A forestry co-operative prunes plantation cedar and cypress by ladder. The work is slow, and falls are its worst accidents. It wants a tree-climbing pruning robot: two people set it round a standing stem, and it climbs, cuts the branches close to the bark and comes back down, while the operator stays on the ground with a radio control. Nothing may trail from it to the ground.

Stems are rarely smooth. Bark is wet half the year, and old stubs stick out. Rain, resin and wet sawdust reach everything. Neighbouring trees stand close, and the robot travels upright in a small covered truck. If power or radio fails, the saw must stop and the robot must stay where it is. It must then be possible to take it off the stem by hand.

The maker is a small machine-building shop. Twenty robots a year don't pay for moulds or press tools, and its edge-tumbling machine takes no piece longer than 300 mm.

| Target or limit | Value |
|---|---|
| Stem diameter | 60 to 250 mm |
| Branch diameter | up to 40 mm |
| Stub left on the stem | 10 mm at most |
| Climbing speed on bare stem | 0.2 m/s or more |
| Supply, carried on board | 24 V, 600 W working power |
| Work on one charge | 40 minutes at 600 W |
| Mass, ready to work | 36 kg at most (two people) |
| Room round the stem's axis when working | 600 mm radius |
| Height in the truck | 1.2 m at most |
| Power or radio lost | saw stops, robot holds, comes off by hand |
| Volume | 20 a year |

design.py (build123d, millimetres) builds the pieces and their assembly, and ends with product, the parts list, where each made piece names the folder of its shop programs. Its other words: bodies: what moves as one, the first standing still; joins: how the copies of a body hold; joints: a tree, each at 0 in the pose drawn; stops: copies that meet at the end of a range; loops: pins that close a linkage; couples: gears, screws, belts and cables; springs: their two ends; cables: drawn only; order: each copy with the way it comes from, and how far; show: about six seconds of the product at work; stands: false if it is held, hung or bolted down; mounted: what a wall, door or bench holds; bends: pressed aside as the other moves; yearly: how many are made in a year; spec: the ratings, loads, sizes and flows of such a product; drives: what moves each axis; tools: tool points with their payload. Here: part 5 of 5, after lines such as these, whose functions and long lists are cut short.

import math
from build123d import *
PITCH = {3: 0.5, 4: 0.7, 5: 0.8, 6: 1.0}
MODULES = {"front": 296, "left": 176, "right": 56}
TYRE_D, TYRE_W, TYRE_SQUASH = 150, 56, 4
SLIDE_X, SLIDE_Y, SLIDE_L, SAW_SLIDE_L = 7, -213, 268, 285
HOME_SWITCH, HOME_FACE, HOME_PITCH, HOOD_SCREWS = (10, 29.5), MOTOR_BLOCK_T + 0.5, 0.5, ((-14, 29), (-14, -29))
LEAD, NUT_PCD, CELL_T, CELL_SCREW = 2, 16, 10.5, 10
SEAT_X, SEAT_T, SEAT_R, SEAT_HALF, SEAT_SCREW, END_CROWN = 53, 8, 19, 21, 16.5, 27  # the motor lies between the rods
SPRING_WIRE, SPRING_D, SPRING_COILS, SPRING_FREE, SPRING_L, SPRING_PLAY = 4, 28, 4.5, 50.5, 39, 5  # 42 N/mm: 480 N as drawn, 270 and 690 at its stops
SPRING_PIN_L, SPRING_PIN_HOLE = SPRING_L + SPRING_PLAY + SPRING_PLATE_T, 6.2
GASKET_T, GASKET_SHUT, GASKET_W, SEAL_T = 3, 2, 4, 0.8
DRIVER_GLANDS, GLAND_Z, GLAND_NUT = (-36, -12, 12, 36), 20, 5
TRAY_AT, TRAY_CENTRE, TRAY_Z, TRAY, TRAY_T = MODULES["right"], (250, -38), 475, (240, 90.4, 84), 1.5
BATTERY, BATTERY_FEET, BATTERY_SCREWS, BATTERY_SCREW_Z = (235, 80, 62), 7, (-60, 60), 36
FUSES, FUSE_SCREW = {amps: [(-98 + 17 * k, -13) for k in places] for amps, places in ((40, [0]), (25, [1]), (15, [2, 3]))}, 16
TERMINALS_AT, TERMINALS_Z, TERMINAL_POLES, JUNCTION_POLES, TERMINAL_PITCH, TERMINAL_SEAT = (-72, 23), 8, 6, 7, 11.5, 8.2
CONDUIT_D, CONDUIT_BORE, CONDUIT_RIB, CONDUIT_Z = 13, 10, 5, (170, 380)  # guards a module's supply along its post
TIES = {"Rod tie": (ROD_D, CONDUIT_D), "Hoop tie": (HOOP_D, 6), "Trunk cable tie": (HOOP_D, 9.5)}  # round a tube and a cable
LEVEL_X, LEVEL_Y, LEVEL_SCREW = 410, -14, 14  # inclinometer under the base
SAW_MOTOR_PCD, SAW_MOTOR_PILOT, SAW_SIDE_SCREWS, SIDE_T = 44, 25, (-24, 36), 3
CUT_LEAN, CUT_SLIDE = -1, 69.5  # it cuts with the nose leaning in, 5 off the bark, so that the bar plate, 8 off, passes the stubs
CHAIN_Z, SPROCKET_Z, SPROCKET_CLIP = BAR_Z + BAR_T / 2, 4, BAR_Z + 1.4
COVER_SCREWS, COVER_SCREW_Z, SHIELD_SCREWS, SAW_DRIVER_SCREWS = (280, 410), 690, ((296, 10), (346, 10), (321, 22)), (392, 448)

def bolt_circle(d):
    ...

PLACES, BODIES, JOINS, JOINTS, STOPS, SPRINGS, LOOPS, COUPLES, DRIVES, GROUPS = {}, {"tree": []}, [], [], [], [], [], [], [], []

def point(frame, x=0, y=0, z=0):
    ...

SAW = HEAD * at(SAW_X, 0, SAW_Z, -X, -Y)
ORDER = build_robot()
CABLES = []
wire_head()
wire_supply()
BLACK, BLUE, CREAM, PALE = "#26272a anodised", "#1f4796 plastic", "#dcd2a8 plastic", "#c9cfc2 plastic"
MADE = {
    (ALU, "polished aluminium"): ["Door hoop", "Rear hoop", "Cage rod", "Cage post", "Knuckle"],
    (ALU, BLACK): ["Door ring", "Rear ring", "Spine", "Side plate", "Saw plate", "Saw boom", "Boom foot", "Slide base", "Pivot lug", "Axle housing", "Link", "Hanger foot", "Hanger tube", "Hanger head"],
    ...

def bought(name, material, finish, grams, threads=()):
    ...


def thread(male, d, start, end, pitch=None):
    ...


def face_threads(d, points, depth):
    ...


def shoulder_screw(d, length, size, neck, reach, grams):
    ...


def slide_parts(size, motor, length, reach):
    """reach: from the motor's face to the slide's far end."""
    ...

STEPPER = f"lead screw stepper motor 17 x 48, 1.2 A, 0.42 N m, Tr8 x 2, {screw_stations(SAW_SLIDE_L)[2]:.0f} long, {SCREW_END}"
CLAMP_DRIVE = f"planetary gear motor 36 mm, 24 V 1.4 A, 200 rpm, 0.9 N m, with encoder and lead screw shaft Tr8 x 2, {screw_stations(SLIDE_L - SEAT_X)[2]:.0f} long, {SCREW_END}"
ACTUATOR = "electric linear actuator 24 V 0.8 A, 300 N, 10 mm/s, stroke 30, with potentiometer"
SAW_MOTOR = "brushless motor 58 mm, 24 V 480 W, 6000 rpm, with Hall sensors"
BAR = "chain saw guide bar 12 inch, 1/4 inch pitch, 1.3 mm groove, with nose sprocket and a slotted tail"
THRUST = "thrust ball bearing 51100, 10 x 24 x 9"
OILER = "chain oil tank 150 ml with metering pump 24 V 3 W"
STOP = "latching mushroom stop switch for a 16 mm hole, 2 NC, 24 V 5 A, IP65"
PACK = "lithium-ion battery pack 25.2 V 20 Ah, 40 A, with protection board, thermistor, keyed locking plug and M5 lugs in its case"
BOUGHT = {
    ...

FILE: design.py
    **slide_parts("short", CLAMP_DRIVE, SLIDE_L, SLIDE_L - SEAT_X),
    **slide_parts("long", STEPPER, SAW_SLIDE_L, SAW_SLIDE_L),
    **{f"Thrust {part}": bought(THRUST, "bearing steel", "ground steel", grams) for part, grams in (("shaft washer", 7.6), ("balls", 5), ("housing washer", 7.4))},
    "Load cell": bought("ring load cell 26 x 10.5, 1 kN, 2 mV/V, tapped in both faces", "stainless steel 304", "stainless steel", 28,
                        [*[thread(False, 3, (*p, CELL_T), (*p, CELL_T - 5.5)) for p in bolt_circle(NUT_PCD)], *[thread(False, 3, (0, s * CELL_SCREW, 0), (0, s * CELL_SCREW, 7)) for s in (-1, 1)]]),
    "Home switch": bought("inductive sensor M5 x 0.5, 25 long, 10 to 30 V, 1 mm on all metals", "stainless steel 304", "stainless steel", 5, [thread(True, 5, (0, 0, 0), (0, 0, -25), HOME_PITCH)]),
    "Ball bush": bought("self-aligning high-load ball bushing 12 x 22 x 32, sealed, 1020 N, static 1290 N", "bearing steel", "black plastic", 23),
    "Hinge bush": bought("flanged plain bush 14 x 16 x 12, flange 22, plastic", "filled pa6 with solid lubricant", "dark grey plastic", 1.1),
    "Link bush": bought("flanged plain bush 5 x 7 x 5, flange 11, plastic", "filled pa6 with solid lubricant", "dark grey plastic", 0.2),
    "Tilt bush": bought("flanged plain bush 8 x 10 x 10, flange 15, plastic", "filled pa6 with solid lubricant", "dark grey plastic", 0.55),
    "Circlip 20": bought("shaft circlip DIN 471 20 x 1.2, groove 19 x 1.3", "spring steel", "blackened spring steel", 1.3) | {"flexible": True},
    "Circlip 22": bought("shaft circlip DIN 471 22 x 1.2, groove 21 x 1.3", "spring steel", "blackened spring steel", 1.5) | {"flexible": True},
    "R-clip": bought("R-clip 3.2 mm, for 12 to 16 mm pin, DIN11024, stainless A2", "stainless spring steel", "stainless steel", 9) | {"flexible": True},
    "Hinge shim": bought("shim ring DIN 988 14 x 20 x 1.2", "stainless steel 304", "stainless steel", 1.5),
    "Vent plug": bought("membrane vent plug M5 with sealing ring, IP67", "pa6", "black plastic", 0.4, [thread(True, 5, (0, 0, 0), (0, 0, -6), -PITCH[5])]),
    "Circlip 10": bought("shaft circlip DIN 471 10 x 1, groove 9.6 x 1.1", "spring steel", "blackened spring steel", 0.35) | {"flexible": True},
    "Shoulder screw 5x6": shoulder_screw(5, 6, 4, 2, 8, 3.3),
    "Shoulder screw 6x12": shoulder_screw(6, 12, 5, 2.4, 9.5, 6.3),
    "Shoulder screw 6x50": shoulder_screw(6, SPRING_PIN_L, 5, 2.4, 9.5, 14.7),
    "Shoulder screw 8x12": shoulder_screw(8, 12, 6, 2.6, 11, 12),
    "Shoulder screw 8x30": shoulder_screw(8, 30, 6, 2.6, 11, 19),
    "Large washer": bought("large washer DIN 440 M6, 22 x 2", "stainless steel 304", "stainless steel", 5.4),
    "Actuator sleeve": bought("aluminium round spacer M5 x 30, plain, outside 10", "aluminium", "aluminium", 4.6),
    "Actuator washer": bought("large washer DIN 9021 M5, 15 x 1.2", "stainless steel 304", "stainless steel", 1.5),
    "Relief spacer": bought("steel round spacer M4 x 10, plain, outside 8", "steel", "zinc steel", 2.8),
    "Lock knob": bought("star knob 32, M6x12 stud, DIN 6336", "pa6", "black plastic", 14, [thread(True, 6, (0, 0, 0), (0, 0, -12))]),
    "Standoff": bought("hexagon standoff M5 x 40, 10 across flats, tapped at both ends", "aluminium", "aluminium", 8, [thread(False, 5, (0, 0, 0), (0, 0, 12)), thread(False, 5, (0, 0, 40), (0, 0, 28))]),
    "Tilt actuator": bought(ACTUATOR, "pa6", CREAM, 100),
    "Actuator tube": bought(ACTUATOR, "aluminium", "aluminium", 20),
    "Actuator rod": bought(ACTUATOR, "aluminium", "aluminium", 23),
    "Inclinometer": bought("inclinometer 24 V, 15 degrees each way, output 0 to 10 V, IP67", "pbt", CREAM, 80, face_threads(4, [(0, -LEVEL_SCREW), (0, LEVEL_SCREW)], 8)),
    "Saw motor": bought(SAW_MOTOR, "aluminium", "black paint", 520, face_threads(4, bolt_circle(SAW_MOTOR_PCD), 8)),
    "Saw motor shaft": bought(SAW_MOTOR, "steel", "steel", 17),
    "Sprocket": bought("spur sprocket 1/4 inch pitch, 8 teeth, with hub, bore 10 with flat", "hardened steel", "blackened steel", 32),
    "Guide bar": bought(BAR, "steel", "#9a9488 paint", 390),
    "Nose sprocket": bought(BAR, "hardened steel", "steel", 16),
    "Saw chain": bought("saw chain loop, 1/4 inch pitch, 1.3 mm gauge, 64 drive links", "hardened steel", "blackened steel", 120),
    "Saw driver": bought("brushless motor driver 24 V 30 A with braking and current, speed and fault outputs, potted", "aluminium", BLACK, 110, face_threads(3, [(x - sum(SAW_DRIVER_SCREWS) / 2, 0) for x in SAW_DRIVER_SCREWS], 6)),
    "Bark sensor": bought("laser distance sensor 24 V, 100 to 600 mm, output 0 to 10 V, IP67", "pbt", "black plastic", 18),
    "Oil tank": bought(OILER, "hdpe", CREAM, 45),
    "Oil pump": bought(OILER, "pa6", "#6b6248 plastic", 50),
    "Oil nipple": bought("hose nipple M5 for a 3 mm bore", "brass", "nickel", 2, [thread(True, 5, (0, 0, 0), (0, 0, -4))]),
    "Battery": bought(PACK, "abs", "dark grey plastic", 2300, [thread(False, 5, (x, TRAY[1] / 2, BATTERY_SCREW_Z - TRAY_T), (x, TRAY[1] / 2 - 10, BATTERY_SCREW_Z - TRAY_T)) for x in BATTERY_SCREWS]),
    "Battery plug": bought(PACK, "pa6", "black plastic", 16),
    "Contactor": bought("power relay 24 V coil, 70 A, with mounting tab", "pa6", "black plastic", 45),
    **{f"Fuse holder {amps} A": bought(f"blade fuse holder with {amps} A fuse, 32 V", "pa6", "black plastic", 18) for amps in FUSES},
    "Stop receiver": bought("radio stop receiver 24 V, two relay contacts that open at a stop or on loss of signal", "abs", "grey plastic", 30),
    "Terminal strip": bought(f"screw terminal strip, {TERMINAL_POLES} poles, 6 mm2, 41 A, pitch 11.5", "pa6", "white plastic", 34),
    "Junction strip": bought(f"screw terminal strip, {JUNCTION_POLES} poles, 6 mm2, 41 A, pitch 11.5", "pa6", "white plastic", 40),
    "Conduit": bought(f"slit corrugated conduit, {CONDUIT_BORE} inside, {CONDUIT_D} outside, cut to length", "pa6", "black plastic", 5),
    **{piece: bought("nylon strap tie, 3.6 wide, cut to length", "pa6", "black plastic", 0.4) | {"flexible": True} for piece in TIES},
    **{f"Gland nut M{d}": bought(f"nylon back nut M{d} x 1.5 for a gland", "pa6", "black plastic", d / 12, [thread(False, d, (0, 0, 0), (0, 0, GLAND_NUT), 1.5)]) for d in (12, 16)},
    **{f"Gland seal M{d}": bought(f"flat sealing ring for a gland M{d}, NBR, 1 thick, squeezed to {SEAL_T}", "rubber", "black rubber", d / 150) for d in (12, 16)},
    "Stop button": bought(STOP, "pa6", "black plastic", 10, [thread(True, 16, (0, 0, -9.5), (0, 0, -0.5), 1)]),
    "Stop button head": bought(STOP, "pa6", "red plastic", 6),
    "Stop button nut": bought("panel ring nut M16 x 1", "pa6", "grey plastic", 1.5, [thread(False, 16, (0, 0, 0), (0, 0, 4), 1)]),
    "Main switch": bought("toggle switch 12 mm, 28 V 5 A, with sealing boot", "pa6", "black rubber", 14, [thread(True, 12, (0, 0, -8), (0, 0, 0), 0.75)]),
    "Switch nut": bought("panel ring nut M12 x 0.75", "brass", "nickel", 2.5, [thread(False, 12, (0, 0, 0), (0, 0, 3), 0.75)]),
}
STANDARDS = {"Cap screw": "ISO4762", "Button screw": "ISO7380", "Countersunk screw": "ISO10642", "Stud": "STUD", "Tapping screw": "TAPPING", "Lock nut": "ISO10511", "Thin nut": "ISO4035", "Insert": "INSERT", "Gland": "GLAND", "Sealing washer": "NYLON", "Washer": "ISO7089"}


def standard_part(piece):
    if piece.startswith("Bearing"):
        return {"bought": f"BEARING {piece.split()[1]}"}
    kind, _, size = piece.rpartition(" ")
    return {"bought": f"{STANDARDS[kind]} {size}", "finish": {"Gland": "black plastic", "Insert": "brass", "Stud": "zinc steel", "Sealing washer": "white plastic"}.get(kind, "stainless steel")}


PIECES = {name: {"folder": name.lower().replace(" ", "_"), "material": material, "finish": finish} for (material, finish), names in MADE.items() for name in names} | BOUGHT
PIECES |= {piece: standard_part(piece) for piece in PLACES if piece not in PIECES}


def all_modules(what, value):
    return {f"{name} {what}": value for name in MODULES}


def rolled(mm):
    return all_modules("wheel", round(math.degrees(mm / (TYRE_D / 2)))) | all_modules("idler", round(math.degrees(mm / (TYRE_D / 2))))


product = {
    "name": "Tree-climbing pruning robot",
    "yearly": 20,
    "pieces": PIECES,
    "bodies": BODIES,
    "joins": JOINS,
    "joints": JOINTS,
    "stops": STOPS,
    "springs": SPRINGS,
    "bends": [["R-clip-1", "Lock rod-1"]],
    "loops": LOOPS,
    "couples": COUPLES,
    "drives": DRIVES,
    "tools": [{"on": "Guide bar-1", "at": point(SAW, 0, 220, CHAIN_Z), "payload_kg": 0.5}],  # a cut branch that leans on the bar
    "cables": CABLES,
    "order": ORDER,
    "show": [
        {"move": all_modules("clamp", 22) | all_modules("spring", -SPRING_PLAY), "seconds": 0.4},
        {"move": all_modules("clamp", 0) | all_modules("spring", 0), "seconds": 0.6},
        {"move": {"climb.slide": 150} | rolled(150), "seconds": 1},
        {"move": all_modules("steering", 78), "seconds": 0.8},
        {"move": {"saw slide": CUT_SLIDE, "saw tilt": CUT_LEAN, "chain": 1440}, "seconds": 0.8},
        {"move": {"climb.slide": 250, "climb.turn": -250, "chain": 9000} | rolled(630), "seconds": 2, "steady": True},
        {"move": {"saw slide": 0, "saw tilt": 6} | all_modules("steering", 0), "seconds": 0.8},
    ],
    "stands": False,
    "mounted": ["Trunk-1"],
    "spec": {"grams": 28000, "volts": 24, "watts": 600},
}
